**Hand-over note: robot vacuum and mop, after the visit to the retail customer**

The customer sells household goods to families in flats and wants a round robot vacuum and mop that finds its way by gyroscope. They expect to take 100,000 a year.

**In the home**
- It runs under furniture with a 95 mm gap and between chair legs 360 mm apart. It weighs at most 3.2 kg.
- Floors are tile, wood and short carpet, with hair, and door sills of 10 mm. It travels at 0.2 m/s or more.
- It must notice stairs ahead, and knocks from the front and from either side.
- It cleans up to the skirting board. Exhaust air must not blow across the floor.
- Suction is at least 2,000 Pa. It holds at least 0.25 litre of dust.
- Owners empty it and clear out hair without tools.

**Power**
- The battery is 14.4 V, to suit their service centres. One charge gives 1.8 hours at an average draw of 20 W, and charging takes at most 8 hours.
- The battery is reached only with a tool. A hard switch cuts all drives for transport.

**It must fit**
- Their existing dock: 19 V, 0.6 A, through two sprung contacts 71 mm apart. These meet the underside 10 mm above the floor, 40 mm behind the front edge.
- Their adapter, with a 5.5 x 2.1 mm plug.
- A mopping attachment, a water tank with a cloth that wipes the floor. It is a separate order, but the robot must take it without tools.

**Cost**
Factory cost is to stay at or below 55 euros, without dock and mopping attachment.

# The design

Sizes are in mm: x to the right, y forward, z up from the floor under the centre.

## What the rooms ask of the drives

I budget 2.9 kg, or 28 N. If short carpet resists with a fifth of that, each driven wheel must push 2.8 N. On a 65 mm tyre that is 2.8 × 0.0325 = 0.09 N m.

The 10 mm sill is harder. A tyre meets its edge 23.5 mm ahead of the axle, so lifting about 11 N takes 11 × 0.0235 = 0.26 N m.

The battery must give 20 W × 1.8 h = 36 Wh.

## Two stacks set the height

In front, the cells lie under the main board: bay roof at z 51, board at 59, wires above its plugs to about 74. In the middle, the fan fills z 21 to 47 and the air duct z 49 to 78.3. Both fit under a deck whose underside is at 79, which gives a body 85 high.

| Choice | Taken | Alternative | Why it loses |
|---|---|---|---|
| Dust bin | slides out of the rear; its floor is part of the underside | lifts out of the top | a tank in a closed well could not put its cloth on the floor |
| Fan | in the chassis, with a duct to the bin | in the bin | takes about 80 cm³ of the bay and needs plug contacts |
| Wheel motor | parallel to the axle, ahead of the tyre | in line | 31 of motor and 13 of gears reach from x 101 to x 57, where the fan's outlet ends |
| Battery | four 18650 cells | eight | about 200 g more, and a second bay |
| Drives | brushed can motors, moulded spur gears | brushless gearmotors | the 55 euro aim; these speeds and loads don't need them |

Wheels and side brushes share one motor size, also for cost.

## Wheels that follow the floor

Each gear case is also the swing arm, pivoted 54 ahead of the axle. It drops the wheel 26 through 28 degrees. A spring stretched by 34 at about 0.21 N/mm pulls 7 N, 46.5 above the pivot: 7 × 46.5 / 54 = 6 N at the tyre. That is less than the wheel's share of the weight, so on flat floor the arm rests on its stop and ride height doesn't depend on the spring.

Three stages of 44 to 11 teeth give 64 : 1. At 80 rpm the tyre runs at 0.27 m/s. The motor gives 0.14 N m at the wheel continuously, against the 0.09 needed. Its driver limits current to 0.65 A, which gives 0.5 N m, against 0.26 for the sill.

That limit protects the teeth. At 0.5 N m the last mesh carries 0.5 / 0.0132 = 38 N. On 4.6 of module 0.6, with a form factor of 0.3, that is 46 MPa in the acetal pinion, which yields at about 65; the continuous 0.14 N m gives 13 MPa. An unlimited stall would reach about 85 MPa. The PA6 gear that it drives yields sooner when damp, at about 45; a stall test in damp heat has to show whether it must be acetal too.

The tyre's middle lies 5 inboard of the nearer bronze bush, and the bushes are 5 apart. So 11 N on the tyre puts 22 N on that bush, or 22 / (5 × 4) = 1.1 MPa.

## Bringing dirt to a 120 mm throat

The side brushes stand at x ±88, y 90 and sweep a radius of 73, which reaches 40 past the rim at the front corners. Gearing of 36 : 1 gives about 150 rpm and 0.05 N m, or 0.7 N at the tips.

A screw in each side brush would call for a tool whenever hair is cleared out. So two leaves in the hub, 2.6 wide, 1 thick and 4.9 long, snap into notches of the spindle. To let go, each bends by 0.4. In damp PA6 of about 1,500 MPa that takes 1,500 × 2.6 × 1³ × 0.4 / (4 × 4.9³) = 3.3 N and strains the leaf by 2.5%. On slopes of 45 degrees, with a friction of 0.3, the two hold 2 × 3.3 × 1.3 / 0.7 = 12 N. A hand pulls that easily, and it is three times the 4 N at the tips when the motor is at its limit. The spindle's square has a notch in each of its four faces, so the brush snaps in whichever way round it is pushed on. With notches in only two, a brush a quarter turn off would be held by friction alone, 2 × 3.3 × 0.3 = 2 N, and could drop off on carpet. The felt above each hub is glued to the chassis, so that it stays there when the brush comes off.

The main roller is 158 long. Its three rows of bristles form a V whose ends touch the floor first, so dirt moves toward the narrower throat. An 8 : 1 train turns it at 1,000 rpm with 0.046 N m, enough for 2.5 N of drag at the floor. The real drag of both brushes must be measured. The driven end runs in two sealed ball bearings, the other in a bronze bush.

Air passes through roller, bin, mesh, foam and pleated filter, then through the duct to a bought 2,400 Pa blower. A walled flue leads it through a foam pad to eight slots in the left flank, at z 33 to 73.

## Feeling walls and stairs

The bumper floats 3 to the rear and to either side. Two sprung levers at ±45 degrees return it and draw flags out of optical switches. A flag can't be driven too far, as a microswitch could. Each spring, compressed by 10, pushes 3.1 N; through the lever's arms a straight knock needs about 2 N plus friction.

Three cliff sensors look down at radius 143.6. The front one crosses an edge 34 before the caster's contact does, or 0.12 s at full speed. A microswitch reports a hanging wheel.

## Pieces at 100,000 a year

| Pieces | Material | Process | What it asks of the shape |
|---|---|---|---|
| Chassis, top shell, bumper | ABS | injection moulding | walls of 3, draft of 0.6 to 1 degree; the shell's screw bosses sit in slots that point to the middle, for uneven shrinkage |
| Wheel and roller gear cases | PC-ABS | injection moulding | press seats with short parallel lands |
| Side brush gear case | acetal | injection moulding | it is the spindle's plain bearing |
| Gears | acetal, PA6 | injection moulding | thinned webs in the large wheels; one cluster gear serves five places; slides for the notches of the brush spindles |
| Side brush hubs | PA6 | moulded over the tufts | a slot under the two leaves, through which their teeth are formed |
| Motor pinions | brass | turned and hobbed | straight through, pressed on |
| Wheel axles | free-cutting steel | turned, milled | square for the hub, knurl for the gear |
| Tyres | TPE | moulded over ABS hubs | keys in the rim |
| Bin; its lid | PC; ABS | injection moulding | slides for inlet, port and hinge |
| Gaskets, filter pads | foam | die cutting | flat outlines |
| Charging pads | brass, plated | stamping | tabs folded over inside the floor |

Motors, blower, battery, switches, bearings, filter element, bristles and screws are bought.

## Plugs that don't fit their neighbours

The main board has 19 keyed sockets, 18 near its edges and the battery's underneath; neighbours differ in pitch or poles. Motor wires have slack at the swinging arms. The two harnesses to the top shell lie in loops, so they can be plugged with the shell 120 above its seat. A fuse and the rocker switch lie between battery and drives. The charger feeds the battery ahead of the rocker, at 0.5 A.

## Building and opening it

Pads, cliff sensors, switch, jack and caster go into the chassis first. Then come the closed gearboxes and wheel modules, fan, duct and main board. Six screws from below hold the top shell. The bumper hooks on and its lower strip traps it. Battery, roller, guard and side brushes follow from below, and the button and top plate from above.

The guard unlatches by finger tabs and frees the roller. The side brushes pull off by hand. The battery door has two screws. A wheel module comes out downward after three screws, but its spring and plugs need the top shell off.

## Check against the brief

- **Furniture gap 95:** met, 85.2 over the button's bezel.
- **Chair legs 360 apart:** met, 320 over the rubber strips; the brushes' tips span 322 and bend.
- **Mass 3.2 kg:** not shown yet. The 2.9 kg is a budget, only 9% under the limit; all pieces, wires and board parts must be added up, and the first robot weighed. The share on the caster, about a fifth, must be weighed.
- **Speed 0.2 m/s:** met, 0.27.
- **Way by gyroscope:** open. The main board is drawn bare; a gyroscope must be chosen and placed on it, and its drift measured over a full run.
- **Tile, wood and short carpet, with hair:** to be tested. The wheels' 0.14 N m covers the 0.09 assumed for carpet; pick-up and tangling need a trial.
- **Sill of 10:** missed so far. Torque suffices, but by friction alone the tyres would need a coefficient of 1.04, so the tread must hook on the edge. The caster's roller is too small to climb; its dome must slide up. Behind the wheels the roller's guard hangs at z 5 and may drag on a narrow sill. The tyres need deeper lugs that catch the edge, and the guard needs runners across its mouth, with slits for them in the rubber lip; both must be sized by trial on a sill of 10, and may cost noise on tile, some sweeping and more drag on the roller.
- **Stairs ahead:** to be tested. No sensor looks backward, so the robot could back over a stair's edge and fall on someone. Its control program must therefore let it back up only over floor that it has just crossed, or straight out of the dock, which the instructions must tell the owner to keep well away from stairs; neither exists in the model yet, and this is to be tested at a stair head.
- **Knocks from front and sides:** to be tested; each side has its own switch.
- **Skirting board:** to be tested. Alongside a wall the brushes reach only 1 past the body.
- **Exhaust off the floor:** met; the slots start at z 33.
- **Suction 2,000 Pa:** the blower is rated at 2,400; losses up to the floor are to be tested.
- **Dust 0.25 litre:** met by volume; how much goes in before dust blocks the inlet's flap is to be tested. 105 cm² × 3.35 cm, less about 0.03 litre for grip and sloping floor, is 0.32 litre.
- **1.8 hours at 20 W:** to be tested. On paper a new battery gives 37.4 Wh / 20 W = 1.87 h, only 4% to spare, and an aged one falls short. The pack needs cells of about 3.2 Ah that still give its 7.8 A: at 80% of their capacity they hold 36.9 Wh, and they charge in 6.4 h plus the tail. At its full 16 W the fan leaves 4 W for all else, so full suction shortens the run.
- **Charging in 8 hours:** met, 2.6 Ah / 0.5 A = 5.2 h plus the tail.
- **No tools for the owner:** met for bin, roller and side brushes, missed for the caster, whose clip lies under the top shell. It must snap in from below and pull out by hand, and so must its wheel with the axle, which is pressed in and gathers hair. To be worked out are a holder for the stem that lets go by hand, and one for the axle, under which the dome leaves the walls only 1 to 2 high. The grip of side brushes, caster and wheel is to be tested, so that none drops out on carpet.
- **Battery of 14.4 V behind a tool, hard switch:** met; four cells of 3.6 V in series, two screws in the door, and a rocker that cuts every drive.
- **Dock and adapter:** met; pads 18 square, 71 apart, at z 10, their middles 40 behind the bumper's face, and a 5.5 x 2.1 jack.
- **Mopping attachment:** the rear bay and its rails are ready; to be tested with the tank.
- **55 euros:** not costed; bought parts, mouldings, boards and assembly must be priced and added up before moulds are ordered. Brushed motors, one motor size for four drives and the shared gear serve it.

The changes that the tyres, the guard with its lip, the caster, the battery pack and the main board with its gyroscope still need are not in the model. They must be made before the moulds of the pieces that they touch are cut, and all of them before release.

design.py (build123d, millimetres) builds the pieces and their assembly, and ends with product, the parts list, where each made piece names the folder of its shop programs. Its other words: bodies: what moves as one, the first standing still; joins: how the copies of a body hold; joints: a tree, each at 0 in the pose drawn; stops: copies that meet at the end of a range; couples: gears, screws, belts and cables; followers: pushed along until they touch; rolls: how it runs on the floor; springs: their two ends; cables: drawn only; order: each copy with the way it comes from, and how far; show: about six seconds of the product at work; along: threaded on before the wire is fixed; limbs: a latch, tab or flap that bends as part of its piece; yearly: how many are made in a year; spec: the ratings, loads, sizes and flows of such a product; drives: what moves each axis. Part 1 of 5:

FILE: design.py
"""Round robot vacuum and mop with gyroscope navigation, with its dust bin fitted. x to the right, y forward, z up."""

import functools
import math

from build123d import *


# ---------------------------------------------------------------- mouldings and screws
SIDES = (1, -1)  # right, left
PAN, SKIN, BIN_T = 3, 3, 2.5  # walls of the chassis, of top shell and bumper, of bin and duct
SHELL, WALL, RIB = 2.2, 2, 1.6  # walls of recesses, of small housings, ribs
DRAFT, DEEP_DRAFT = 1, 0.6
PLAY = 0.3  # between mouldings that slide or drop into each other
RUBBER_SQUEEZE = 0.15
PRESS, SEAT_LAND = 0.05, 3  # interference of steel and bronze in a moulded hole, and the length that has no draft
BIG_SCREW, BIG_PILOT, BIG_CLEAR, BIG_BOSS, BIG_RECESS = (2.9, 9.5), 2.3, 3.2, 6, 6.2  # ISO 7049 ST2.9
SMALL_SCREW, SMALL_PILOT, SMALL_CLEAR, SMALL_BOSS, SMALL_RECESS = (2.2, 6.5), 1.75, 2.5, 4.6, 4.7  # ISO 7049 ST2.2
LONG_SCREW, SWITCH_SCREW, SWITCH_PILOT = (2.2, 9.5), (1.9, 9.5), 1.5
AXLE_THREAD, THREAD_PLAY = 2.5, 0.3
METRIC = {2.5: dict(pitch=0.45, head=(5, 2.1)), 3: dict(pitch=0.5, head=(5.6, 2.4))}  # ISO 7045

# ---------------------------------------------------------------- body
HEIGHT, BODY_R, CORE_R = 85, 159, 150  # CORE_R: the wall behind the bumper
FLOOR_Z, SEAM_Z, DECK_Z = 10, 27, 82  # underside, chassis to top shell, under the top plate
FLAT_R, RAMP, RAMP_R = 126, 15, 150.5  # the underside is flat to FLAT_R and rises at RAMP degrees
STEP_R, STEP_X, FLANGE_Z = 144, 141.6, 22  # in front it steps up to a flange over the bumper's strip; the step is flat beside the wheels
EDGE_R, EDGE_Z = 154.7, 81  # the bevel round the top
PLATE_R, GROOVE_R = 139.5, 144.2
SPLIT_Y, SPLIT_ANGLE, BUMPER_GAP = -10, 30, 9.5  # where the rear shell ends at the rim, and the slanted gap to the bumper
WELLS = [(62.7, 120.7, 9), (146.5, -14.3, 8), (117.5, -77, 9)]  # x, y and bore of the wells for the top shell's screws
WELL_TOP, WELL_SEAT, WELL_MOUTH, WELL_MOUTH_Z = 66, 1.2, 16, 26
WELL_CLEAR, SHRINK_ROOM = 3.6, 0.3  # the wells' screw holes; each way in a slot that locates one large moulding on another
PLATE_PEGS = [(-100, 11), (100, 11), (0, -110)]
FLOOR_RIB_XS, FLOOR_RIB_YS, FLOOR_RIB_Z, BAFFLE_Y = range(-63, 64, 21), (-9, 8, 25), 18.5, 55
DECK_RIB_XS, DECK_RIB_YS, DECK_RIB_Z = (56, 78, 98, 118), (-66, -44, -22, 0, 22, 44), 70.5
LOW_RIB_XS, LOW_RIB_R, LOW_RIB_Z, HUMP_RIB_YS = (27, 42), 130, 76.1, (-53, -70)  # over the wires; on the roller's hump
WIRE_SLOT_X, WIRE_SLOT_W, WIRE_SLOT_Z = 42, 1.8, (50, 66)
LABEL, LABEL_Y, SPRUE_Y = (65, 35), 16, 21
PEG_HOLE = (55, 73)

# ---------------------------------------------------------------- start button
BUTTON_Y, BEZEL, BEZEL_R, BEZEL_BORE = 98.5, 28, 4, 23
BEZEL_FLANGE, BEZEL_FLANGE_T = 31.4, 1.5
BUTTON_BOARD, BUTTON_BOARD_Z, BUTTON_SCREW_X = (48, 30), 72, 20.5
TACT_H, BUTTON_SLACK = 5, 0.2  # tactile switch 6 x 6 x 5
TACT_TRAVEL = 0.45  # it clicks at 0.25; cap and board give the rest, until the button's legs land

# ---------------------------------------------------------------- bumper
BUMPER_TRAVEL, BUMPER_LIP_R, BUMPER_Z = 3, 143.5, FLANGE_Z - PLAY  # it floats this far to the rear and to either side, until its strip meets the step
STRIP_R, STRIP_END_X, STRIP_NOTCH_R, STRIP_T = STEP_R + BUMPER_TRAVEL + 0.1, STEP_X + BUMPER_TRAVEL + 0.1, 154, 3
STRIP_SCREW_R, STRIP_SCREW_ANGLES, STRIP_BOSS_H = 155.3, (19.5, 52.5, 85), 8
STRIP_DENTS = [(10.6, 11), (79.5, 19)]  # bearing and width of the shallow steps in its underside
STRIP_GUIDE, LIP_GUIDE, GUIDE_D, GUIDE_VEE, GUIDE_TRAVEL = (146.7, 12), (147.8, 17), 3.6, 20, 5  # pegs of strip and lip, which the springs centre in the vees of flange and deck
RUBBER_T, RUBBER_Z, RUBBER_H, RUBBER_ARC, RUBBER_PITCH = 1.1, 26, 6, 57.5, 59
WINDOW_ARC, WINDOW_Z, WINDOW_LAP, WINDOW_T = 134, (54, 76), 2.5, 1.5  # infrared window
EYE_ANGLES, PAIR_ANGLE, EYE, EYE_LEVEL, EYE_RISE = (-60, -33, -16, 16, 33, 60), 1.15, (4.4, 3.6), 65, 2.8  # infrared pairs: emitter above the board, receiver below
BEACON_ANGLES, BEACON_EYE, DIVIDER_R = (-53.5, -2.3, 2.3, 53.5), (8, 7), 134  # receivers for dock and remote control; a wall parts the front pair
SENSOR_R, SENSOR_ARC, SENSOR_SCREWS = (126, 146.2), 64, [(132, 22), (132, 55)]  # radius and bearing of its screws
LEVER_PIVOT, LEVER_Z, LEVER_H, LEVER_T, LEVER_W = (50, 133), 42, 7, 3, 3.6  # bump levers
LEVER_NOSE_ANGLE, LEVER_NOSE_R, LEVER_SWING, LEVER_BENDS = 45, 2.5, 3.4, [(148, 27, 3.9), (147.5, 37, 3.7)]  # radius, bearing and half width
LEVER_FLAG_ARM, LEVER_SPRING_ARM, LEVER_TAIL_Y, LEVER_STOP_X, FLAG_T, FLAG_LAP = 30, 25, 138.3, 37, 1.4, 0.45  # the flag covers the beam by FLAG_LAP
BUMP_SPRING = dict(wire=0.5, outer=5.5, active_coils=14, free_length=27, fitted_length=17, ends="closed")
GATE, GATE_W, GATE_GAP, GATE_BEAM, GATE_PITCH, GATE_FLANGE, GATE_LEGS = (24.5, 6.3, 10.8), 11.9, 3.1, 8.2, 19, 3.1, (-3.8, 0, 3.8)  # slotted optical switch with two flanges

# ---------------------------------------------------------------- underside fittings
CLIFF_R, CLIFF_ANGLES, CLIFF, CLIFF_BLOCK, CLIFF_Z, CLIFF_EAR = 143.6, (0, 59, -59), (19, 6.4), (25, 11), 15, 24
CLIFF_TOP, CLIFF_WALL, CLIFF_BAFFLE = 24.5, 1.2, 1.2
PAD_AT, PAD, PAD_T, PAD_RECESS, PAD_RECESS_Z = (35.5, 119), 18, 0.5, 25, 15.2
PAD_TAB, PAD_TAB_Y, PAD_TAB_FOLD = 4, -3.5, 3
DOOR, DOOR_Y, DOOR_R, DOOR_SCREW, DOOR_TAB_X, DOOR_TAB = (102, 51.5), 71.75, 4, (30.5, 52), 30, 10
PACK, PACK_Y, PACK_PAD = (71, 37), 75.5, 1  # 2 x 2 cells 18650
BAY, BAY_TOP = (94, 38), FLOOR_Z + WALL + PACK[1] + 2 * PACK_PAD  # battery bay
ROCKER_AT, ROCKER_POCKET, ROCKER_Z, ROCKER_CUTOUT = (121.3, -52), (20.5, 27), 19, (13, 19.4)  # rocker switch 21 x 15
JACK_AT, JACK_THREAD, JACK_HOLE = (150, -30, 42), 8, 11  # charging jack 5.5 x 2.1, M8 x 1
VENT_YS, VENT_W, VENT_Z = range(-85, -49, 5), 2.5, (33, 73)  # exhaust slots in the left flank

# ---------------------------------------------------------------- caster
CASTER_Y, CASTER_SOCKET, CASTER_R, CASTER_TRAIL = 119, 40, 19, 9
CASTER_WHEEL_R, CASTER_WHEEL_W, CASTER_AXLE, CASTER_NOTCH = 8.5, 16, (2.5, 24), (10.4, 15, 4.4)
CASTER_DOME_Z, CASTER_HOOD_Z, CASTER_TOP, CASTER_BEARING_Z = (3, 15), 18, 25, 37
STEM_D, STEM_HEAD, STEM_GROOVE, STEM_TIP, CLIP_T = 4, (6.5, 1.3), 3.2, 3, 0.6  # E-clip DIN 6799 3.2

# ---------------------------------------------------------------- motors and gears
MOTOR_370 = dict(d=24.4, body=30.8, cap=3, shaft=2, shaft_l=10, boss=6.4, screws=8.5, thread=3, tabs=9, tab_l=4)
MOTOR_395 = dict(d=27.7, body=47, cap=5.5, shaft=2.3, shaft_l=10, boss=10, screws=8, thread=2.5, tabs=9, tab_l=5)
MOTOR_BOSS_H, PINION_PRESS, PINION_W = 1.8, 0.02, 3.8
PRESSURE_ANGLE, SHIFT, BACKLASH = 20, 0.35, 0.06  # small wheels are shifted out, large ones in; each is thinned by BACKLASH
MODULE, SMALL_TEETH, BIG_TEETH, ROLLER_TEETH = 0.6, 11, 44, 22
BRUSH_MODULE, BRUSH_SMALL_TEETH, BRUSH_BIG_TEETH = 0.5, 10, 60
GEAR_W, CLUSTER_W, OUTPUT_W = 3, 8.2, 4.6
GEAR_Z, GEAR_STEP, CASE_H = 2.8, 4, 11.3  # first layer of gears over the case's outer face, layer to layer, rim
PIN_D, PIN_SEAT, PIN_Z, PIN_BORE, PIN_BOSS, GEAR_ROOM = 2, 1.98, 0.4, 2.15, 4.6, 14.4
STAGE = MODULE * (SMALL_TEETH + BIG_TEETH) / 2
BRUSH_STAGE = BRUSH_MODULE * (BRUSH_SMALL_TEETH + BRUSH_BIG_TEETH) / 2

# ---------------------------------------------------------------- wheel modules
TYRE_R, TYRE_W, TYRE_X, TREAD, TREAD_BLOCKS, RIM_R, RIM_KEYS = 32.5, 18, 110, 1.4, 40, 28.5, 6
ARM_WEB, MUDGUARD_R, MUDGUARD_ARC, MUDGUARD_W, SPLASH_Y = 3.4, (34.4, 36.2), (-14, 66), 20, 38.5  # walls between the tread and the motor
AXLE_Y, AXLE_Z, ARM_X = -1, TYRE_R, 120  # ARM_X: the gear case's inboard face
PIVOT, PIVOT_PIN, SLEEVE_D, ARM_DROP = (53, 23), (4, 32), 8.4, 28  # y and z of the arm's pivot
SLEEVE_WAIST = -8  # the bore of the arm's sleeve is narrowest here
TRAIN_ANGLE, ARM_NOSE_R, DOME_H = 20, 11.4, 15.3  # the gears stand in a rising line
ARM_EARS = [(7, -16), (-5, 18), (27, -9), (31, 29)]  # lid screws, from the axle
SPRING_EYE, SPRING_EYE_R, SPRING_POST_Y = (46, 37), 4, -33
WHEEL_SPRING = dict(wire=0.7, outer=7, active_coils=40, free_length=40, fitted_length=74, ends="hooks")
STOP_STUD, STOP_STUD_D, FINGER, FINGER_R = (41, -7), 6, (11, -3.5), 2
LUG_XS, LUG_T, LUG_BACK = (96, 124.5), 3.5, 1.4  # the carrier's bearings for the pivot pin
AXLE_D, AXLE_PLAY, AXLE_FLAT, AXLE_COLLAR, AXLE_SEAT, AXLE_TAP = 5, 0.04, 1.8, (7, 1.5), 7.2, 7  # a square for the hub, a straight knurl for the gear
BUSH, BUSH_BOSS = (5, 9, 4), 7  # sintered bush 5 x 9 x 4
ENCODER_D, ENCODER_T, ENCODER_GAP, MAGNET = 23, 1.6, 2.2, (6, 2, 3)
TYRE_WELL, CASE_WELL = (98.5, 123, -36.8, 34), (138.3, -19.8)  # x0, x1, y0, y1; outer x and rear y
CARRIER, CARRIER_R, CARRIER_NOSE = (70.5, 24.5, 68.5), 147, (116.5, 122, 59.8)  # inner x, rear y, front y; its cut corner
CARRIER_SCREWS, CARRIER_SEAT_Z, CARRIER_EAR = [(75.5, 29.3), (75.5, 63.7)], 15, (137.8, 41)
ARCH_Z, ARCH_FRONT = 66.5, 20  # the roof over a tyre, and where it ends

# ---------------------------------------------------------------- microswitch 12.8 x 6.5 x 5.8 with a leaf
SWITCH, SWITCH_BELOW, SWITCH_PITCH, SWITCH_HOLE, SWITCH_LEG_PITCH = (12.8, 6.5, 5.8), 1.5, 6.5, 2, 5.08
LEAF_HINGE, LEAF_L, LEAF_T, LEAF_REACH, SWITCH_LEG = (-5.2, 5.4), 12.8, 0.3, 9.9, 3.5  # LEAF_REACH: from its hinge to the finger
LEAF_FREE, LEAF_PRESSED = 17, 12.5  # degrees off the case, and pressed at full drop; it switches after 6.5
SWITCH_COM, SWITCH_NO, SWITCH_NC = -SWITCH_LEG_PITCH, 0, SWITCH_LEG_PITCH  # its legs; the common one is at the leaf's hinge

# ---------------------------------------------------------------- side brushes
BRUSH_AT, BRUSH_R, BRUSH_PHASE = (88, 90), 73, 102
DISH_R, DISH_FLAT_R, DISH_Z = 36, 19.5, 16
HUB_R, HUB_Z, HUB_ARM_R, HUB_ARM_W = 14, (6, 14.8), 23, 6
TUFT_Z, TUFT_DIP, TUFT_D, TUFT_ROOT, TUFT_FAN, TUFT_TIP = 7.3, 20, 3.6, 7, 15, 2.8
BRUSH_CASE_Z, BRUSH_CASE_TURN, BRUSH_ROOM = 25, 165, 16
BRUSH_FEET, BRUSH_EARS = [(17.5, 21.5), (17.5, -21.5)], [(-19.3, 0), (36.8, 0)]
SPINDLE_D, SPINDLE_BOSS, SPINDLE_SQUARE, SPINDLE_PEG, FELT_T = 8, 12, 5.4, 4.8, 1
BRUSH_LEAF, BRUSH_TOOTH = (2.8, 2.6), (2.27, 13.2)  # the hub's two spring leaves: inner face and width; the tip of a leaf's tooth and its height over the floor

# ---------------------------------------------------------------- main roller
ROLLER_X, ROLLER_Y, ROLLER_R, ROLLER_L, CORE_D, BRISTLE_R = -3.5, -43.4, 18.5, 158, 16, 19.5  # the bristles sweep 1 into the floor
ROWS, ROW_TWIST, ROW_PHASE, ROW_TUFTS, RIDGE = 3, 85, -40, 21, 0.6  # V rows of bristles: twist and tufts of each half
CORE_WALL, BRISTLE_HOLE, BRISTLE_TIP = 3.8, (2, 2.5), 4.2  # the tufts are stapled into drilled holes
END_D, END_T, END_SPIGOT, END_KEY = 18, 1.5, 8, 3
DRIVE_SQUARE, DRIVE_PLAY, DRIVE_DEPTH = 5.4, 0.4, 4
HUB_BEARING, HUB_BEARING_Z, STUB_BEARING, JOURNAL_PLAY = (10, 15, 4), 1.5, (5, 8, 2.5), 0.02  # sealed ball bearings 6700 and MR85 of the roller gear
ROLLER_PIN, ROLLER_BUSH, CAP_X, CAP_W, CAP_T = (3, 16), (3, 6, 4), -88.2, 14, 5.4  # sintered bush 3 x 6 x 4
TUNNEL_R, TUNNEL_X, TUNNEL_NOTCH = 20.3, (-85.6, 78.3), 12
THROAT_X, THROAT_Z = 60, 24
DRIVE_X, DRIVE_ANGLES, DRIVE_ROOM = 80.5, (55, 5, -10), 8.1  # the roller's gear train
DRIVE_EARS, DRIVE_FEET, DRIVE_FOOT_Z = [(-7, 13), (22, 35.4), (36, -1.5)], (-17, 64), 5.5
GUARD_X, GUARD_Y, GUARD_Z, GUARD_T, MOUTH = 97.5, (-76, -18), 5, 1.8, (161, -61.3, -23.8)
LIP_SCREW_XS, LIP_SCREW_Y, LIP_Z, LIP_T, BAR_TOP = (-75, -29.8, 29.8, 75), -67.4, 8.4, 1, 14.2  # x from the roller's middle
LIP_EDGE_Z, LIP_SEAT_Z, BAR_Y = 0.7, GUARD_Z + 2.2, -63.2
LATCH_X, LATCH_NOTCH, LATCH_W, LATCH_Y, LATCH_TOP, BARB, HOOK_X, HOOK_W = 52, 31, 22, -69, 20.5, 0.7, 48.5, 10

# ---------------------------------------------------------------- fan and duct
FAN_AT, FAN_R, FAN_Z, FAN_H, FAN_INLET = (-10, 12), 31, 21, 26, 30
FAN_OUTLET, FAN_EAR_R, FAN_EAR_ANGLES, FAN_WASHER, FAN_LEAD_ANGLE = (47, 24), 35.5, (35, 145, 325), 2, 110
FLUE_X, FLUE_Y, FLUE_TOP, TIE_Z = -54.3, -37.1, 78.7, 22  # the walls that lead the exhaust air from the fan to the vents
EXHAUST, EXHAUST_X = (5, 36, 56.5), -99.4  # its silencing pad
DUCT_Z, DUCT_TOP, DUCT_NOSE_R, DUCT_X, DUCT_EARS = 49, 75.8, 24, 44, [(50, -62), (41, -38), (-50, -62), (-49, -38)]
PORT, PORT_Z, PORT_GASKET_T, THROAT_GASKET_T, GASKET_W = (70, 8), 68.5, 2, 2, 3

# ---------------------------------------------------------------- dust bin
BULKHEAD_Y, BULKHEAD_T, BULKHEAD_TOP = -77.6, 2.8, 78  # the rear face of the wall ahead of the bin
BIN_X, BIN_STEP_X, BIN_STEP_Z, BIN_CHEEK = 105, 102.5, 19, [(104, -97), (111, -98), (115, -111)]
BIN_Y, BIN_R, BIN_RIM_Z, BIN_TOP, BIN_TRAVEL = -78.55, 148.4, 60, 76, 130
RAIL_X, RAIL_END_Y, RAIL_FOOT_Z, RAIL_RAMP, RAMP_ANGLE = 108.5, -111.5, 25, 2, 30  # the bin hangs by two runners on its rim
GRIP, GRIP_POCKET_Y, GRIP_Z, GRIP_SCREW = [(16, -120), (30.5, -146)], -135.4, 26.7, (17, -141)
BIN_PEG_R, BIN_PEG_ANGLE, BIN_PEG_D = 152.5, 150, 2.4
HINGE, HINGE_R, HINGE_X, KNUCKLE_W, HINGE_PIN, HINGE_PLAY, LID_SWING = (-75.8, BIN_RIM_Z), 2.4, 49, 4, (2, 8), 0.15, 110  # y and z of the lid's hinge
KNUCKLE_FOOT = 6  # how far the bin's knuckles run down its wall
SNAP_ANGLE, SNAP_W, SNAP_T, SNAP_BARB, SNAP_Z, SNAP_SWING, SCOOP = 167, 10, 1, 0.8, 72, 6.5, (20, 12)  # the lid's two catches, each behind a scoop for a fingertip
CLIP_W, CLIP_T_ARM, CLIP_BARB, FILTER_GUIDE_X = 10, 1.5, 1.5, 12  # the filter frame clips into the lid
RIM_GASKET_T, FILTER_GASKET_T, FILTER_RIM, FOAM_SQUEEZE = 1.5, 2, 5, 0.26
FILTER, FILTER_Z, FILTER_TOP, FILTER_BAR_X = [(80, -81.8), (95, -106), (60, -129.3)], 46, 60.6, 27
MESH_T, FOAM_T, HEPA_T, FLAP_T, FILTER_LAYER = 0.3, 3, 10, 0.5, RIB + 0.25  # FILTER_LAYER: inside the frame's outline
CATCH_Y, CATCH_Z, CATCH_W, CATCH_T, CATCH_GRIP, CATCH_TRAVEL = -BIN_R - 0.05, 44, 26, 7.35, (21, 16), 3  # the bin's latch
CATCH_PAD, CATCH_DRAW = 0.06, 0.35  # its teeth lean by CATCH_DRAW, so that they rise before the bin is quite home
CATCH_SPRING = dict(wire=0.5, outer=6, active_coils=10, free_length=28, fitted_length=20, ends="closed")

# ---------------------------------------------------------------- main board
BOARD, BOARD_Y, BOARD_Z, BOARD_T = (136, 73), 76.5, 59, 1.6
BOARD_SCREWS = [(x, y) for x in (-38, 38) for y in (-15, 14)]
BOARD_REST = (55, -22)
SOCKETS = {  # keyed JST sockets, ZH at a pitch of 1.5, PH at 2, XH at 2.5 and VH at 3.96: middle, direction of the row, poles, pitch
    **{f"{hand} {name}": ((side * 63, y), 90 * side, poles, pitch) for side, hand in ((1, "right"), (-1, "left"))  # no plug fits its neighbour's socket
       for name, y, poles, pitch in (("wheel", -24, 5, 2), ("drop", -12, 2, 1.5), ("brush", -4, 2, 2), ("cliff", 6, 3, 2), ("bump", 17, 3, 1.5))},
    "roller": ((49, -31), 0, 2, 2.5), "rocker": ((36, -24), 0, 2, 3.96), "jack": ((10, -31), 0, 2, 2), "fan": ((-45, -31), 0, 4, 2),
    "battery": ((40.6, PACK_Y - BOARD_Y), 90, 3, 3.96),  # on the underside
    "pads": ((56, 30), 180, 2, 2), "sensors": ((37, 30), 180, 13, 2), "button": ((-36, 30), 180, 4, 2), "front cliff": ((-54, 30), 180, 3, 2),
}
ENCODER_LEADS, CLIFF_LEADS = [(1.5 * k, -6.8) for k in range(-2, 3)], [(7, 1.4), (-7, 0), (7, -1.4)]  # holes for the wires of the small boards
BUTTON_LEADS, SENSOR_SOCKET = [(x, -11) for x in range(-21, -11, 3)], (130.6, 10.5)  # radius and bearing of the sensor board's socket


# ================================================================ places worked out from the sizes
def tan(angle):
    return math.tan(math.radians(angle))


def polar(r, angle, origin=(0, 0)):
    """The point at r from origin, angle degrees from +x."""
    return origin[0] + r * math.cos(math.radians(angle)), origin[1] + r * math.sin(math.radians(angle))


def bearing(r, angle):
    """The point at r from the robot's centre, angle degrees to the right of straight ahead."""
    return polar(r, 90 - angle)


def swung(point, centre, angle):
    dx, dy = point[0] - centre[0], point[1] - centre[1]
    return polar(math.hypot(dx, dy), math.degrees(math.atan2(dy, dx)) + angle, centre)


def both(*points):
    """Points of the right half with their twins of the left."""
    return [(side * x, *rest) for side in SIDES for x, *rest in points]


def symmetric(*points):
    """A closed outline from the points of its right half."""
    return [*points, *[(-x, *rest) for x, *rest in points[::-1] if x]]


def shifted(line, distance):
    """An open run of points, moved sideways to its left."""
    ways = [(Vector(*b) - Vector(*a)).normalized() for a, b in zip(line, line[1:])]
    normals = [Vector(-way.Y, way.X) for way in ways]
    mitres = [(a + b) / (1 + a.dot(b)) for a, b in zip(normals[:1] + normals, normals + normals[-1:])]
    return [(x + mitre.X * distance, y + mitre.Y * distance) for (x, y), mitre in zip(line, mitres)]


def ramp_z(r):
    return FLOOR_Z + (r - FLAT_R) * tan(RAMP)


def leaning(r, foot, z):
    """The radius at z of a tall wall that has r at its foot."""
    return r - (z - foot) * tan(DEEP_DRAFT)


def meshed(turn, teeth, mate_teeth, direction):
    """The angle at which a gear meshes with one that stands at turn; direction leads from that one to it."""
    return direction + 180 + 180 / mate_teeth - (turn - direction) * teeth / mate_teeth


PAN_TOP, DECK_UNDER, FLANGE_TOP = FLOOR_Z + PAN, DECK_Z - SKIN, FLANGE_Z + PAN
PAN_LINE = [(0, FLOOR_Z), (FLAT_R, FLOOR_Z), (RAMP_R, ramp_z(RAMP_R)), (RAMP_R + 0.5, 19), (BODY_R - 2, 20), (BODY_R - 0.1, 22), (BODY_R, SEAM_Z)]
STEP_LINE = [(STEP_R - 0.3, 0), (STEP_R + 0.1, FLANGE_Z), (CORE_R - 0.1, FLANGE_Z), (CORE_R, SEAM_Z)]
DISH_LINE = [(0, DISH_Z), (DISH_FLAT_R - 1, DISH_Z), (DISH_FLAT_R, DISH_Z - 0.8), (DISH_R - 4, FLOOR_Z + 0.6), (DISH_R + 4, FLOOR_Z - 0.6)]
TRAIN = [polar(k * STAGE, TRAIN_ANGLE) for k in range(4)]  # axle, second and first cluster gear, motor
ARM_PIVOT = (PIVOT[0] - AXLE_Y, PIVOT[1] - AXLE_Z)
HOOD_Z = AXLE_Z + ARM_EARS[1][1] + SMALL_BOSS / 2 + 0.2  # the upper lid ear bears here when the robot stands
SPRING_X, SPRING_Z = ARM_X + CASE_H + WALL / 2, AXLE_Z + SPRING_EYE[1]
FINGER_TIP = (ARM_PIVOT[0] + FINGER[0], ARM_PIVOT[1] + FINGER[1])
DROP_FINGER = swung(FINGER_TIP, ARM_PIVOT, ARM_DROP)
DROP_HINGE = swung((DROP_FINGER[0] - LEAF_REACH, DROP_FINGER[1] + FINGER_R + LEAF_T / 2), DROP_FINGER, LEAF_PRESSED - LEAF_FREE)
DROP_SWITCH = (AXLE_Y + DROP_HINGE[0] - LEAF_HINGE[0], AXLE_Z + DROP_HINGE[1] + LEAF_HINGE[1])
IDLER_AT = polar(MODULE * (ROLLER_TEETH + BIG_TEETH) / 2, DRIVE_ANGLES[0])
CLUSTER_AT = polar(STAGE, DRIVE_ANGLES[1], IDLER_AT)
ROLLER_MOTOR_AT = polar(STAGE, DRIVE_ANGLES[2], CLUSTER_AT)
TUNNEL_TOP = ROLLER_R + TUNNEL_R
LEVER_NOSE = bearing(leaning(BODY_R - SKIN, BUMPER_Z, LEVER_Z) - LEVER_NOSE_R - 0.02, LEVER_NOSE_ANGLE)
BUMP_SWITCH = (LEVER_PIVOT[0] - LEVER_FLAG_ARM, LEVER_PIVOT[1])
BUMP_SEAT = (LEVER_PIVOT[0] - LEVER_W / 2 - BUMP_SPRING["fitted_length"], LEVER_PIVOT[1] - LEVER_SPRING_ARM)
GATE_Z, SENSOR_Z = LEVER_Z - GATE_BEAM, EYE_LEVEL + BOARD_T / 2
DUCT_Y = BULKHEAD_Y + 0.35
FAN_SEAT_Z = FAN_Z - FAN_WASHER * (1 - RUBBER_SQUEEZE)
LID_Z = BIN_RIM_Z + RIM_GASKET_T * (1 - FOAM_SQUEEZE)
RAIL_Z, BIN_GUIDE_Z = BIN_RIM_Z - BIN_T, BIN_TOP + PLAY
HEPA_Z = FILTER_Z + RIB + MESH_T + FOAM_T * (1 - FOAM_SQUEEZE)
COLLAR_Z = HEPA_Z + HEPA_T + FILTER_GASKET_T * (1 - FOAM_SQUEEZE)
CATCH_SEAT = (0, CATCH_Y - CATCH_T / 2, CATCH_Z - CATCH_SPRING["fitted_length"])


# ================================================================ sketches and features that many pieces share
def figure(*corners):
    """A sketch through corners (x, y) or (x, y, fillet radius)."""
    with BuildSketch() as sketch:
        Polygon(*[corner[:2] for corner in corners], align=None)
        for x, y, *radius in corners:
            if radius:
                fillet(sketch.vertices().sort_by_distance((x, y, 0))[0], radius[0])
    return sketch.face()


def oblong(at, size, radius=0, grow=0):
    with BuildSketch() as sketch:
        with Locations(at):
            Rectangle(size[0] + 2 * grow, size[1] + 2 * grow)
        if radius:
            fillet(sketch.vertices(), radius + grow)
    return sketch.face()


def belted(*circles):
    """The outline of a belt laid round circles (centre, radius), listed anticlockwise."""
    runs = []
    for (a, ra), (b, rb) in zip(circles, circles[1:] + circles[:1]):
        normal = math.degrees(math.atan2(b[1] - a[1], b[0] - a[0]) - math.acos((ra - rb) / math.dist(a, b)))
        runs.append((polar(ra, normal, a), polar(rb, normal, b), normal))
    with BuildSketch() as sketch:
        with BuildLine():
            for (centre, radius), (_, arrive, before), (leave, end, after) in zip(circles, runs[-1:] + runs, runs):
                ThreePointArc(arrive, polar(radius, before + (after - before) % 360 / 2, centre), leave)
                Line(leave, end)
        make_face()
    return sketch.face()


def slotted(at, d, angle):
    """A slot that is d wide and gives SHRINK_ROOM each way, angle degrees from +x."""
    return belted(*[(polar(side * SHRINK_ROOM, angle, at), d / 2) for side in SIDES])


def drafted(sketch, start, end, angle=DRAFT, true_at=None):
    """The sketch extruded from the height start to end, narrowing toward end; it has its size at start, or at true_at."""
    prism = Solid.extrude(sketch.moved(Location((0, 0, start))), (0, 0, end - start))
    if not angle:
        return prism
    flanks = [face for face in prism.faces() if abs(face.normal_at().Z) < 0.5]
    return prism.draft(flanks, Plane((0, 0, start if true_at is None else true_at), z_dir=(0, 0, end - start)), angle)


def block(x0, x1, y0, y1, start, end, angle=DRAFT, radius=0):
    return drafted(oblong(((x0 + x1) / 2, (y0 + y1) / 2), (abs(x1 - x0), abs(y1 - y0)), radius), start, end, angle)


def post(at, d, start, end, angle=DRAFT):
    """A round post or hole that is d across at start and narrows toward end."""
    plane, high = Plane((*at, start), z_dir=(0, 0, end - start)), abs(end - start)
    return Solid.make_cone(d / 2, d / 2 - high * tan(angle), high, plane) if angle else Solid.make_cylinder(d / 2, high, plane)


def boss(at, d, root, tip):
    """A screw boss that is d across at its tip."""
    return post(at, d, tip, root, -DEEP_DRAFT)


def bore(at, d, start, end):
    return post(at, d, start, end, 0)


def led_in(at, d, mouth, end, lead=0.3, parallel=SEAT_LAND):
    """A seat with a chamfered mouth. Its last part is parallel, and what lies before that has draft."""
    way = math.copysign(1, end - mouth)
    flare = max(abs(end - mouth) - lead - parallel, 0)
    r = d / 2 + flare * tan(DRAFT)
    land = [(d / 2, mouth + way * (lead + flare))] if flare else []
    return Pos(*at) * turned((0, mouth), (r + lead, mouth), (r, mouth + way * lead), *land, (d / 2, end), (0, end))


def pilot(at, d, mouth, end, lead=0.3):
    """The hole for a tapping screw, with a chamfered mouth."""
    way = math.copysign(1, end - mouth)
    return Pos(*at) * turned((0, mouth), (d / 2 + lead, mouth), (d / 2, mouth + way * lead), (d / 2 - abs(end - mouth) * tan(DEEP_DRAFT), end), (0, end))


def turned(*profile, arc=360):
    """A profile of (r, z) points revolved about z; an arc is centred on +y."""
    solid = Solid.revolve(Plane.XZ * figure(*profile), arc, Axis.Z)
    return solid.rotate(Axis.Z, 90 - arc / 2)


def sector(radii, start, end):
    """Part of a ring, between two angles from +x."""
    with BuildSketch() as ring:
        with BuildLine():
            rims = [ThreePointArc(*[polar(r, angle) for angle in (start, (start + end) / 2, end)]) for r in radii]
            Line(rims[0] @ 0, rims[1] @ 0)
            Line(rims[0] @ 1, rims[1] @ 1)
        make_face()
    return ring.face()


def ribbon(line, thick):
    """The plan of a wall that lies to the left of a run of points."""
    return figure(*line, *shifted(line, thick)[::-1])


def along_x(sketch, x0, x1):
    """A sketch of (y, z) points extruded from x0 to x1."""
    return Plane.YZ * drafted(sketch, x0, x1, 0)


def along_y(sketch, y0, y1, angle=0):
    """A sketch of (x, z) points extruded from y0 to y1."""
    return Plane.XZ * drafted(sketch, -y0, -y1, angle)


def twins(*features):
    """Features of the right half with their mirror images."""
    return [*features, *[feature.mirror(Plane.YZ) for feature in features]]


def join(*features):
    add(list(features))


def cut(*features):
    add(list(features), mode=Mode.SUBTRACT)


def keep(feature):
    add(feature, mode=Mode.INTERSECT)


@functools.cache
def involute(module, teeth, shift):
    """The outline of a spur gear, with a tooth on +x."""
    pitch = module * teeth / 2
    base, tip, root = pitch * math.cos(math.radians(PRESSURE_ANGLE)), pitch + module * (1 + shift), pitch - module * (1.25 - shift)
    roll = lambda r: math.sqrt(max(r / base, 1) ** 2 - 1) - math.acos(min(base / r, 1))
    half = lambda r: math.degrees((module * (math.pi / 2 + 2 * shift * tan(PRESSURE_ANGLE)) - BACKLASH) / (2 * pitch) + roll(pitch) - roll(r))
    foot = max(base, root)
    edges = []
    for middle in (360 * k / teeth for k in range(teeth)):
        for side in SIDES:
            edges.append(Edge.make_three_point_arc(*[polar(r, middle + side * half(r)) for r in (foot, 0.55 * foot + 0.45 * tip, tip)]))
            if root < foot:
                edges.append(Edge.make_line(*[polar(r, middle + side * half(r)) for r in (root, foot)]))
        edges.append(Edge.make_three_point_arc(*[polar(tip, middle + k * half(tip)) for k in (-1, 0, 1)]))
        edges.append(Edge.make_three_point_arc(*[polar(root, middle + a) for a in (half(root), 180 / teeth, 360 / teeth - half(root))]))
    face = Face(Wire.combine(edges)[0])
    return face if face.normal_at().Z > 0 else -face


def teeth(module, count, shift, start, end):
    return drafted(involute(module, count, shift), start, end, 0)


# ================================================================ chassis
def rear_sector(inset=0):
    """The plan of the body behind the slanted gaps."""
    y = lambda x: SPLIT_Y + (BODY_R - x) * tan(SPLIT_ANGLE) - inset / math.cos(math.radians(SPLIT_ANGLE))
    return figure(*symmetric((0, y(0)), (220, y(220)), (220, -220)))


@functools.cache
def tub(inset, top):
    """The solid inside the underside, inset from it and reaching up to top."""
    rise = lambda line: [*line[:-1], (line[-1][0] + (top - SEAM_Z) * tan(DRAFT), top)]
    step = rise(shifted(STEP_LINE, inset))
    dish = shifted(DISH_LINE, inset)
    with BuildPart() as part:
        join(turned(*rise(shifted(PAN_LINE, inset)), (0, top)))
        rear = drafted(rear_sector(inset), top + 1, -1, DRAFT, SEAM_Z)
        cut(turned(*step, (200, top), (200, 0)) - rear)
        cut(*twins(drafted(oblong((STEP_X + 20, 0), (40, 80), grow=inset), 0, FLANGE_Z + inset, DRAFT, FLANGE_Z) - rear))
        cut(*[Pos(*at) * turned(*dish, (dish[-1][0], 0), (0, 0)) for at in both(BRUSH_AT)])
    return part.part


@functools.cache
def floor_pan():
    return tub(0, SEAM_Z) - tub(PAN, SEAM_Z + 1)


def cliff_place(angle):
    return Rot(0, 0, -angle) * Pos(0, CLIFF_R)


def cliff_baffle():
    """The chassis's black wall between a cliff sensor's emitter and its receiver; their board lies on it."""
    return drafted(oblong((0, 0), (CLIFF_BAFFLE, CLIFF[1] + 2)), CLIFF_TOP + CLIFF_WALL, CLIFF_Z, -DRAFT)


def brush_case_place(side):
    return Pos(side * BRUSH_AT[0], BRUSH_AT[1], BRUSH_CASE_Z) * Rot(0, 0, 90 + side * (BRUSH_CASE_TURN - 90))


BRUSH_BOSSES = [swung((BRUSH_AT[0] + x, BRUSH_AT[1] + y), BRUSH_AT, BRUSH_CASE_TURN) for x, y in BRUSH_FEET]
DRIVE_BOSSES = [(DRIVE_X + CASE_H / 2, ROLLER_Y + y) for y in DRIVE_FEET]
FAN_BOSSES = [polar(FAN_EAR_R, angle, FAN_AT) for angle in FAN_EAR_ANGLES]
BOARD_BOSSES = [(x, BOARD_Y + y) for x, y in BOARD_SCREWS]
SWITCH_POSTS = [(BUMP_SWITCH[0] + side * GATE_PITCH / 2, BUMP_SWITCH[1]) for side in SIDES]
CARRIER_TOP, WELL_ROOF = CARRIER_SEAT_Z + PAN, WELL_TOP - PAN
OUTLET_Y, FLUE_FRONT = FAN_AT[1] - FAN_R + FAN_OUTLET[1] / 2 + 3, ARCH_FRONT - 1
FLUE_END_X = 0.4 - math.sqrt(leaning(BODY_R - SKIN, SEAM_Z, FLUE_TOP) ** 2 - (FLUE_Y - PAN) ** 2)


def wheel_opening():
    x0, x1, y0, y1 = TYRE_WELL
    return figure((x0, y0), (x1, y0), (x1, CASE_WELL[1]), CASE_WELL, (CASE_WELL[0], y1), (x0, y1))


def carrier_plan(inset):
    x, rear, front = CARRIER[0] + inset, CARRIER[1] + inset, CARRIER[2] - inset
    nose, step = CARRIER_NOSE[2] - inset, TYRE_WELL[3] - 2 + inset
    with BuildSketch() as plan:
        add(figure((x, rear, 4), (TYRE_X, rear), (TYRE_X, step), (BODY_R, step), (BODY_R, nose), (CARRIER_NOSE[1] - inset, nose), (CARRIER_NOSE[0] - inset, front), (x, front, 2)))
        Circle(CARRIER_R - inset, mode=Mode.INTERSECT)
    return plan.face()


def bin_bay(inset, front):
    """The plan of the bay for the bin, open to the rear."""
    line = shifted([(BIN_CHEEK[2][0], -200), *BIN_CHEEK[::-1], (BIN_STEP_X, BIN_CHEEK[0][1] + 5), (BIN_STEP_X, front)], inset)
    return figure(*symmetric(*line))


def tunnel(grow, rear, bottom):
    """The roller's arch, in front round and behind square."""
    r = TUNNEL_R + grow
    with BuildSketch() as arch:
        with BuildLine():
            spring = polar(r, DRAFT, (ROLLER_Y, ROLLER_R))
            ThreePointArc(spring, polar(r, 45, (ROLLER_Y, ROLLER_R)), (ROLLER_Y, ROLLER_R + r))
            Polyline((ROLLER_Y, ROLLER_R + r), (rear, ROLLER_R + r), (rear, bottom), (spring[0] + (spring[1] - bottom) * tan(DRAFT), bottom), spring)
        make_face()
    return along_x(arch.face(), -BIN_X, BIN_X)


def door_slots():
    return twins(block(DOOR_TAB_X - DOOR_TAB / 2 - PLAY, DOOR_TAB_X + DOOR_TAB / 2 + PLAY, DOOR_Y + DOOR[1] / 2 - 4.5, DOOR_Y + DOOR[1] / 2 + PLAY, FLOOR_Z + 1, PAN_TOP + 5, 0))


def hook_slots():
    """For the hooks of the roller's guard."""
    return twins(block(HOOK_X - HOOK_W / 2 - PLAY, HOOK_X + HOOK_W / 2 + PLAY, GUARD_Y[1] - 3.4, GUARD_Y[1] + PLAY, FLOOR_Z - 1, PAN_TOP + 1, 0))


def chassis_pockets():
    """Everything that is sunk into the chassis from below."""
    low, wall_y, front_y = FLOOR_Z - 1, ROLLER_Y - TUNNEL_R, BULKHEAD_Y + BULKHEAD_T - 0.2
    ends = lambda start, end, angle=DEEP_DRAFT: block(*TUNNEL_X, -100, 0, start, end, angle)
    behind = lambda x0, x1, top: block(x0, x1, front_y, wall_y - SHELL, low, top, DEEP_DRAFT)
    pack_ribs = [block(PACK[0] / 2 + 0.1, BAY[0], y - 1.2, y + 1.2, BAY_TOP + 1, FLOOR_Z + WALL, DEEP_DRAFT) for y in (PACK_Y - PACK[1] / 4, PACK_Y + PACK[1] / 4)]
    pedestal = lambda at: drafted(oblong(at, (PAD - 2 * PAD_T - 0.2,) * 2, 1), PAD_RECESS_Z + 1, FLOOR_Z + PAD_T, DRAFT, PAD_RECESS_Z)
    return [
        drafted(oblong((0, DOOR_Y), DOOR, DOOR_R, PLAY), low, FLOOR_Z + WALL, 0),
        drafted(oblong((0, PACK_Y), BAY, 2), FLOOR_Z + 1, BAY_TOP, DEEP_DRAFT) - twins(*pack_ribs),
        post((0, CASTER_Y), CASTER_SOCKET, low, CASTER_TOP + 0.2),
        *[drafted(oblong(at, (PAD_RECESS,) * 2, 2), low, PAD_RECESS_Z) - pedestal(at) for at in both(PAD_AT)],
        *[post((x, y), d, low, WELL_ROOF, DEEP_DRAFT) for x, y, d in both(*WELLS)],
        *[post(at, WELL_MOUTH, low, WELL_MOUTH_Z) for at in both(WELLS[2][:2])],
        drafted(oblong(ROCKER_AT, ROCKER_POCKET, 1.5), low, ROCKER_Z),
        *twins(block(TYRE_WELL[1] - 2, CASE_WELL[0] + 0.7, CASE_WELL[1], AXLE_Y + 2, low, HOOD_Z, DEEP_DRAFT)),  # hoods over the gear cases
        *twins(block(*TYRE_WELL[:3], ARCH_FRONT + 1, FLOOR_Z, ARCH_Z, DEEP_DRAFT)),
        tunnel(0, -100, low) & block(*TUNNEL_X, wall_y, 0, low, HEIGHT, DEEP_DRAFT),
        block(TUNNEL_X[0] + 0.3, TUNNEL_X[1] - 0.3, front_y + 0.3, wall_y + 2, low, BAR_TOP + PLAY),  # room for the lip's bar
        behind(TUNNEL_X[0], TUNNEL_X[1], THROAT_Z - SHELL),
        behind(TUNNEL_X[0], -THROAT_X - SHELL, TUNNEL_TOP),
        behind(THROAT_X + SHELL, TUNNEL_X[1], TUNNEL_TOP),
        block(CAP_X - 1, DRIVE_X + 0.2, ROLLER_Y - TUNNEL_NOTCH / 2, ROLLER_Y + TUNNEL_NOTCH / 2, low, ROLLER_R + TUNNEL_NOTCH / 2),
        drafted(oblong((CAP_X - CAP_T / 2, ROLLER_Y), (CAP_T + 0.6, CAP_W + 0.4)), low, ROLLER_R + CAP_W / 2, DEEP_DRAFT, ROLLER_R + CAP_W / 2),
    ]


def chassis_windows():
    """The throat from the roller to the bin, and the windows that the guard's latches catch in."""
    throat = oblong((0, (THROAT_Z + TUNNEL_TOP) / 2 - 0.25), (2 * THROAT_X - 0.6, TUNNEL_TOP - THROAT_Z - 0.5), 2)
    catches = [oblong((ROLLER_X + side * LATCH_X, PAN_TOP + 2), (LATCH_W - 6, 4)) for side in SIDES]
    return [along_y(throat, ROLLER_Y - TUNNEL_R + 1, BULKHEAD_Y - 1, -DRAFT), *[along_y(catch, BULKHEAD_Y + BULKHEAD_T + 1, BULKHEAD_Y - 1) for catch in catches]]


def flue_line():
    """The outer faces of the exhaust's walls, from the bulkhead round to the left flank."""
    return [(FLUE_X, BULKHEAD_Y + 1), (FLUE_X, FLUE_FRONT), (-TYRE_WELL[0] + 0.3, FLUE_FRONT), (-TYRE_WELL[0] + 0.3, FLUE_Y), (FLUE_END_X, FLUE_Y)]


def bin_rail():
    """The wall that a runner of the bin slides on. Its rear end is ramped and flared."""
    x, run = BIN_X + PLAY, RAIL_RAMP / tan(RAMP_ANGLE)
    plan = figure((x, BULKHEAD_Y + BULKHEAD_T - 0.3), (x, RAIL_END_Y + 4), (x + 1.5, RAIL_END_Y), (RAIL_X, RAIL_END_Y), (RAIL_X, BULKHEAD_Y + BULKHEAD_T - 0.3))
    side = figure((0, 0), (0, RAIL_Z), (RAIL_END_Y + run, RAIL_Z), (RAIL_END_Y - run, RAIL_Z - 2 * RAIL_RAMP), (RAIL_END_Y - run, RAIL_FOOT_Z), (BIN_CHEEK[0][1], RAIL_FOOT_Z), (BIN_CHEEK[0][1] + 0.5, 0))
    return drafted(plan, FLOOR_Z - 2, RAIL_Z + 1, DEEP_DRAFT) & along_x(side, BIN_X, RAIL_X + 1)

def chassis_inside():
    """Humps, walls, bosses and ribs that stand on the floor."""
    low, (x0, x1, y0, y1) = FLOOR_Z - 2, TYRE_WELL
    wall = lambda *box, top: block(*box, low, top, DEEP_DRAFT)
    spring_r = BUMP_SPRING["outer"] / 2 + 0.3
    cheek = [(BIN_X + 1.5, BIN_CHEEK[1][1] + 0.6), (BIN_CHEEK[1][0] + 0.2, BIN_CHEEK[1][1] + 0.2), (BIN_CHEEK[1][0] + 2.3, BIN_CHEEK[1][1] - 6.5)]
    with BuildPart() as inside:
        join(drafted(oblong((0, DOOR_Y), DOOR, DOOR_R, PAN), low, PAN_TOP + WALL),
             drafted(oblong((0, PACK_Y), BAY, 2, PAN), low, BAY_TOP + PAN, DEEP_DRAFT),
             post((0, CASTER_Y), CASTER_SOCKET + 2 * PAN, low, CASTER_TOP + 0.2 + PAN),
             boss((0, CASTER_Y), STEM_D + 2 * SHELL, CASTER_TOP + 1, CASTER_BEARING_Z),
             drafted(oblong(ROCKER_AT, ROCKER_POCKET, 1.5, SHELL), low, ROCKER_Z + SHELL),
             *[boss(at, SMALL_BOSS, BAY_TOP + 1, BOARD_Z) for at in BOARD_BOSSES],
             *[boss(at, BIG_BOSS, low, ROLLER_R + DRIVE_FOOT_Z) for at in DRIVE_BOSSES],
             *[boss(at, BIG_BOSS, low, FAN_SEAT_Z) for at in FAN_BOSSES],
             drafted(ribbon(flue_line(), PAN), low, FLUE_TOP, DEEP_DRAFT) - drafted(oblong((FLUE_X, OUTLET_Y), (10, FAN_OUTLET[1]), grow=PLAY), FAN_Z - PLAY, HEIGHT, -DEEP_DRAFT),
             wall(FAN_AT[0] + FAN_R + 15, DRIVE_X - 2, ARCH_FRONT - 1 - PAN, ARCH_FRONT - 1, top=WIRE_SLOT_Z[1])
             - drafted(oblong((WIRE_SLOT_X, ARCH_FRONT), (WIRE_SLOT_W, 20)), *WIRE_SLOT_Z, -DEEP_DRAFT),  # holds the wires of rocker and jack
             *[wall(JACK_AT[0] - 11, JACK_AT[0] - 1, JACK_AT[1] + side * 5 - 1, JACK_AT[1] + side * 5 + 1, top=JACK_AT[2] - 7.5) for side in SIDES],
             wall(JACK_AT[0] - 2.2, JACK_AT[0] + 0.3, JACK_AT[1] - 7, JACK_AT[1] + 7, top=JACK_AT[2] + 6),
             *[wall(side * x0, side * (x0 + PAN), BULKHEAD_Y + 1, y0 - 1, top=top) for side, top in zip(SIDES, (TUNNEL_TOP + PAN, TIE_Z))])  # tie the wheel arches to the bulkhead
        join(tunnel(PAN, BULKHEAD_Y + 1, low) & block(TUNNEL_X[0] - SHELL, TUNNEL_X[1] + WALL, -100, 0, low, HEIGHT, DEEP_DRAFT),
             wall(CAP_X - CAP_T - SHELL - 0.6, CAP_X + 1.5, ROLLER_Y - CAP_W / 2 - PAN, ROLLER_Y + CAP_W / 2 + PAN, top=ROLLER_R + CAP_W / 2 + SHELL),
             block(-BIN_X - 3, BIN_X + 3, BULKHEAD_Y, BULKHEAD_Y + BULKHEAD_T, FLOOR_Z + 0.5, BULKHEAD_TOP, DEEP_DRAFT),
             *[boss(at, BIG_BOSS, TUNNEL_TOP - 2, DUCT_Z) for at in DUCT_EARS])
        join(*twins(
            drafted(oblong(PAD_AT, (PAD_RECESS,) * 2, 2, SHELL), low, PAD_RECESS_Z + SHELL),
            *[post((x, y), d + 2 * WALL, low, WELL_TOP + WELL_SEAT, DEEP_DRAFT) for x, y, d in WELLS],
            post(WELLS[2][:2], WELL_MOUTH + 2 * SHELL, low, WELL_MOUTH_Z + SHELL),
            boss(DOOR_SCREW, BIG_BOSS, low, PAN_TOP + 12),
            *[boss(at, BIG_BOSS, low, BRUSH_CASE_Z) for at in BRUSH_BOSSES],
            *[drafted(oblong(LEVER_PIVOT, size), low, LEVER_Z - LEVER_H / 2, DEEP_DRAFT) for size in ((9, 2.2), (2.2, 9))],  # bump lever, its stop, its switch and its spring
            boss(LEVER_PIVOT, SMALL_BOSS - 0.3, low, LEVER_Z + LEVER_H / 2 + 0.2),
            drafted(oblong((LEVER_STOP_X, LEVER_TAIL_Y - LEVER_W / 2 - 3), (2, 6)), low, LEVER_Z + LEVER_T / 2, DEEP_DRAFT, LEVER_Z - LEVER_T / 2),
            *[boss(at, BIG_BOSS, PAD_RECESS_Z + 1, GATE_Z) for at in SWITCH_POSTS],
            wall(BUMP_SEAT[0] - 2, BUMP_SEAT[0] + 0.35, BUMP_SEAT[1] - spring_r - 1.4, BUMP_SEAT[1] + spring_r + 1.4, top=LEVER_Z + 3.5),
            *[wall(BUMP_SEAT[0] - 1, BUMP_SEAT[0] + 9, BUMP_SEAT[1] + side * (spring_r - 0.3), BUMP_SEAT[1] + side * (spring_r + 1.8), top=LEVER_Z + 3) for side in SIDES],
            wall(BUMP_SEAT[0] + 4, BUMP_SEAT[0] + 6, BUMP_SEAT[1] - spring_r - 1, BUMP_SEAT[1] + spring_r + 1, top=LEVER_Z - spring_r + 0.2),
            wall(BOARD_REST[0] - 1.1, BOARD_REST[0] + 1.1, BOARD_Y + BOARD_REST[1] - 5, BOARD_Y + BOARD_REST[1] + 5, top=BOARD_Z)))
        join(*twins(
            drafted(figure((x0 - PAN, ARCH_FRONT), (x0 - PAN, y0 - PAN), (x1 + PAN, y0 - PAN), (x1 + PAN, AXLE_Y - 1), (ARM_X, AXLE_Y - 1), (ARM_X, ARCH_FRONT)), low, ARCH_Z + PAN, DEEP_DRAFT),  # wheel arch
            wall(x1 + 0.4, CASE_WELL[0] + PAN, CASE_WELL[1] - PAN, AXLE_Y - 0.5, top=HOOD_Z + PAN),
            wall(CASE_WELL[0] + 1, WELLS[1][0] - 2.5, WELLS[1][1] - 4.6, WELLS[1][1] + 4.6, top=HOOD_Z + PAN - 0.5),
            wall(SPRING_X - 1.4, SPRING_X + 1.4, SPRING_POST_Y - 4, CASE_WELL[1] - 1.5, top=HOOD_Z + 1),  # spring post with its gusset
            drafted(oblong((SPRING_X, SPRING_POST_Y - 3.5), (1.8, 7)), low, SPRING_Z + 4, DEEP_DRAFT, SPRING_Z),
            wall(CARRIER[0] - PAN, CARRIER[0] - 0.2, CARRIER[1], CARRIER[2] - 1, top=CARRIER_TOP + 8),
            bin_rail(), drafted(ribbon(cheek, BULKHEAD_T), low, RAIL_Z - 1, DEEP_DRAFT),
            wall(BAY[0] / 2 + 1, CARRIER[0] - 1, BAFFLE_Y + 2, BAFFLE_Y + 2 + PAN, top=BAY_TOP)))  # ties the battery bay to the wheel module's seat
        join(*[wall(x - 1, x + 1, ROLLER_Y + TUNNEL_R + 1, DOOR_Y - DOOR[1] / 2 - 1, top=FLOOR_RIB_Z) for x in FLOOR_RIB_XS],
             *[wall(-CARRIER[0] + 1, CARRIER[0] - 1, y - 1, y + 1, top=FLOOR_RIB_Z) for y in FLOOR_RIB_YS],
             *[block(x - 1, x + 1, BULKHEAD_Y + 1, ROLLER_Y + 1, TUNNEL_TOP + 1, DUCT_Z) for x in FLOOR_RIB_XS],
             *[block(TUNNEL_X[0], TUNNEL_X[1], y - 1, y + 1, TUNNEL_TOP + 1, DUCT_Z) for y in HUMP_RIB_YS])
        keep(tub(PAN / 2, HEIGHT))
    return inside.part


def carrier_hangers():
    """The bosses that reach over a wheel module's opening."""
    web = belted((CARRIER_EAR, SMALL_BOSS / 2 + 0.4), (polar(CORE_R - 4.5, math.degrees(math.atan2(*CARRIER_EAR[::-1]))), 4))
    return [*[drafted(figure((CARRIER[0] - 1.2, y - 1.2), (x, y - 1.2), (x, y + 1.2), (CARRIER[0] - 1.2, y + 1.2)), CARRIER_TOP, CARRIER_TOP + 7) for x, y in CARRIER_SCREWS],
            *[post(at, BIG_BOSS + 0.3, CARRIER_TOP, CARRIER_TOP + 9) for at in CARRIER_SCREWS],
            drafted(web, FLANGE_TOP, SEAM_Z - 0.1),
            post(CARRIER_EAR, SMALL_BOSS + 0.2, FLANGE_TOP + 1, FLANGE_TOP + 8.5)]


def well_seat(at, lead=0.4):
    """The seat for a boss of the top shell. It is a slot toward the middle, so that the shell is centred however the two shrink."""
    slot, mouth = slotted(at, BIG_BOSS + 0.2, math.degrees(math.atan2(*at[::-1]))), WELL_TOP + WELL_SEAT
    return drafted(slot, WELL_TOP, mouth, 0) + drafted(slot, mouth - lead, mouth, -45)


def guide_notch(at, start, end):
    """Room for a peg of the bumper to float in, open to the outside; at rest the peg lies in its vee."""
    x, y = at
    reach, apex = GUIDE_D / 2 + BUMPER_TRAVEL + PLAY, y + (GUIDE_D / 2 + 0.01) / math.cos(math.radians(GUIDE_VEE))
    flank, rear = apex - reach * tan(GUIDE_VEE), y - GUIDE_D / 2 - GUIDE_TRAVEL - PLAY
    return drafted(figure((x, apex), (x - reach, flank, 1), (x - reach, rear, BUMPER_TRAVEL), (x + reach, rear), (x + reach, flank)), end, start, DRAFT, start)
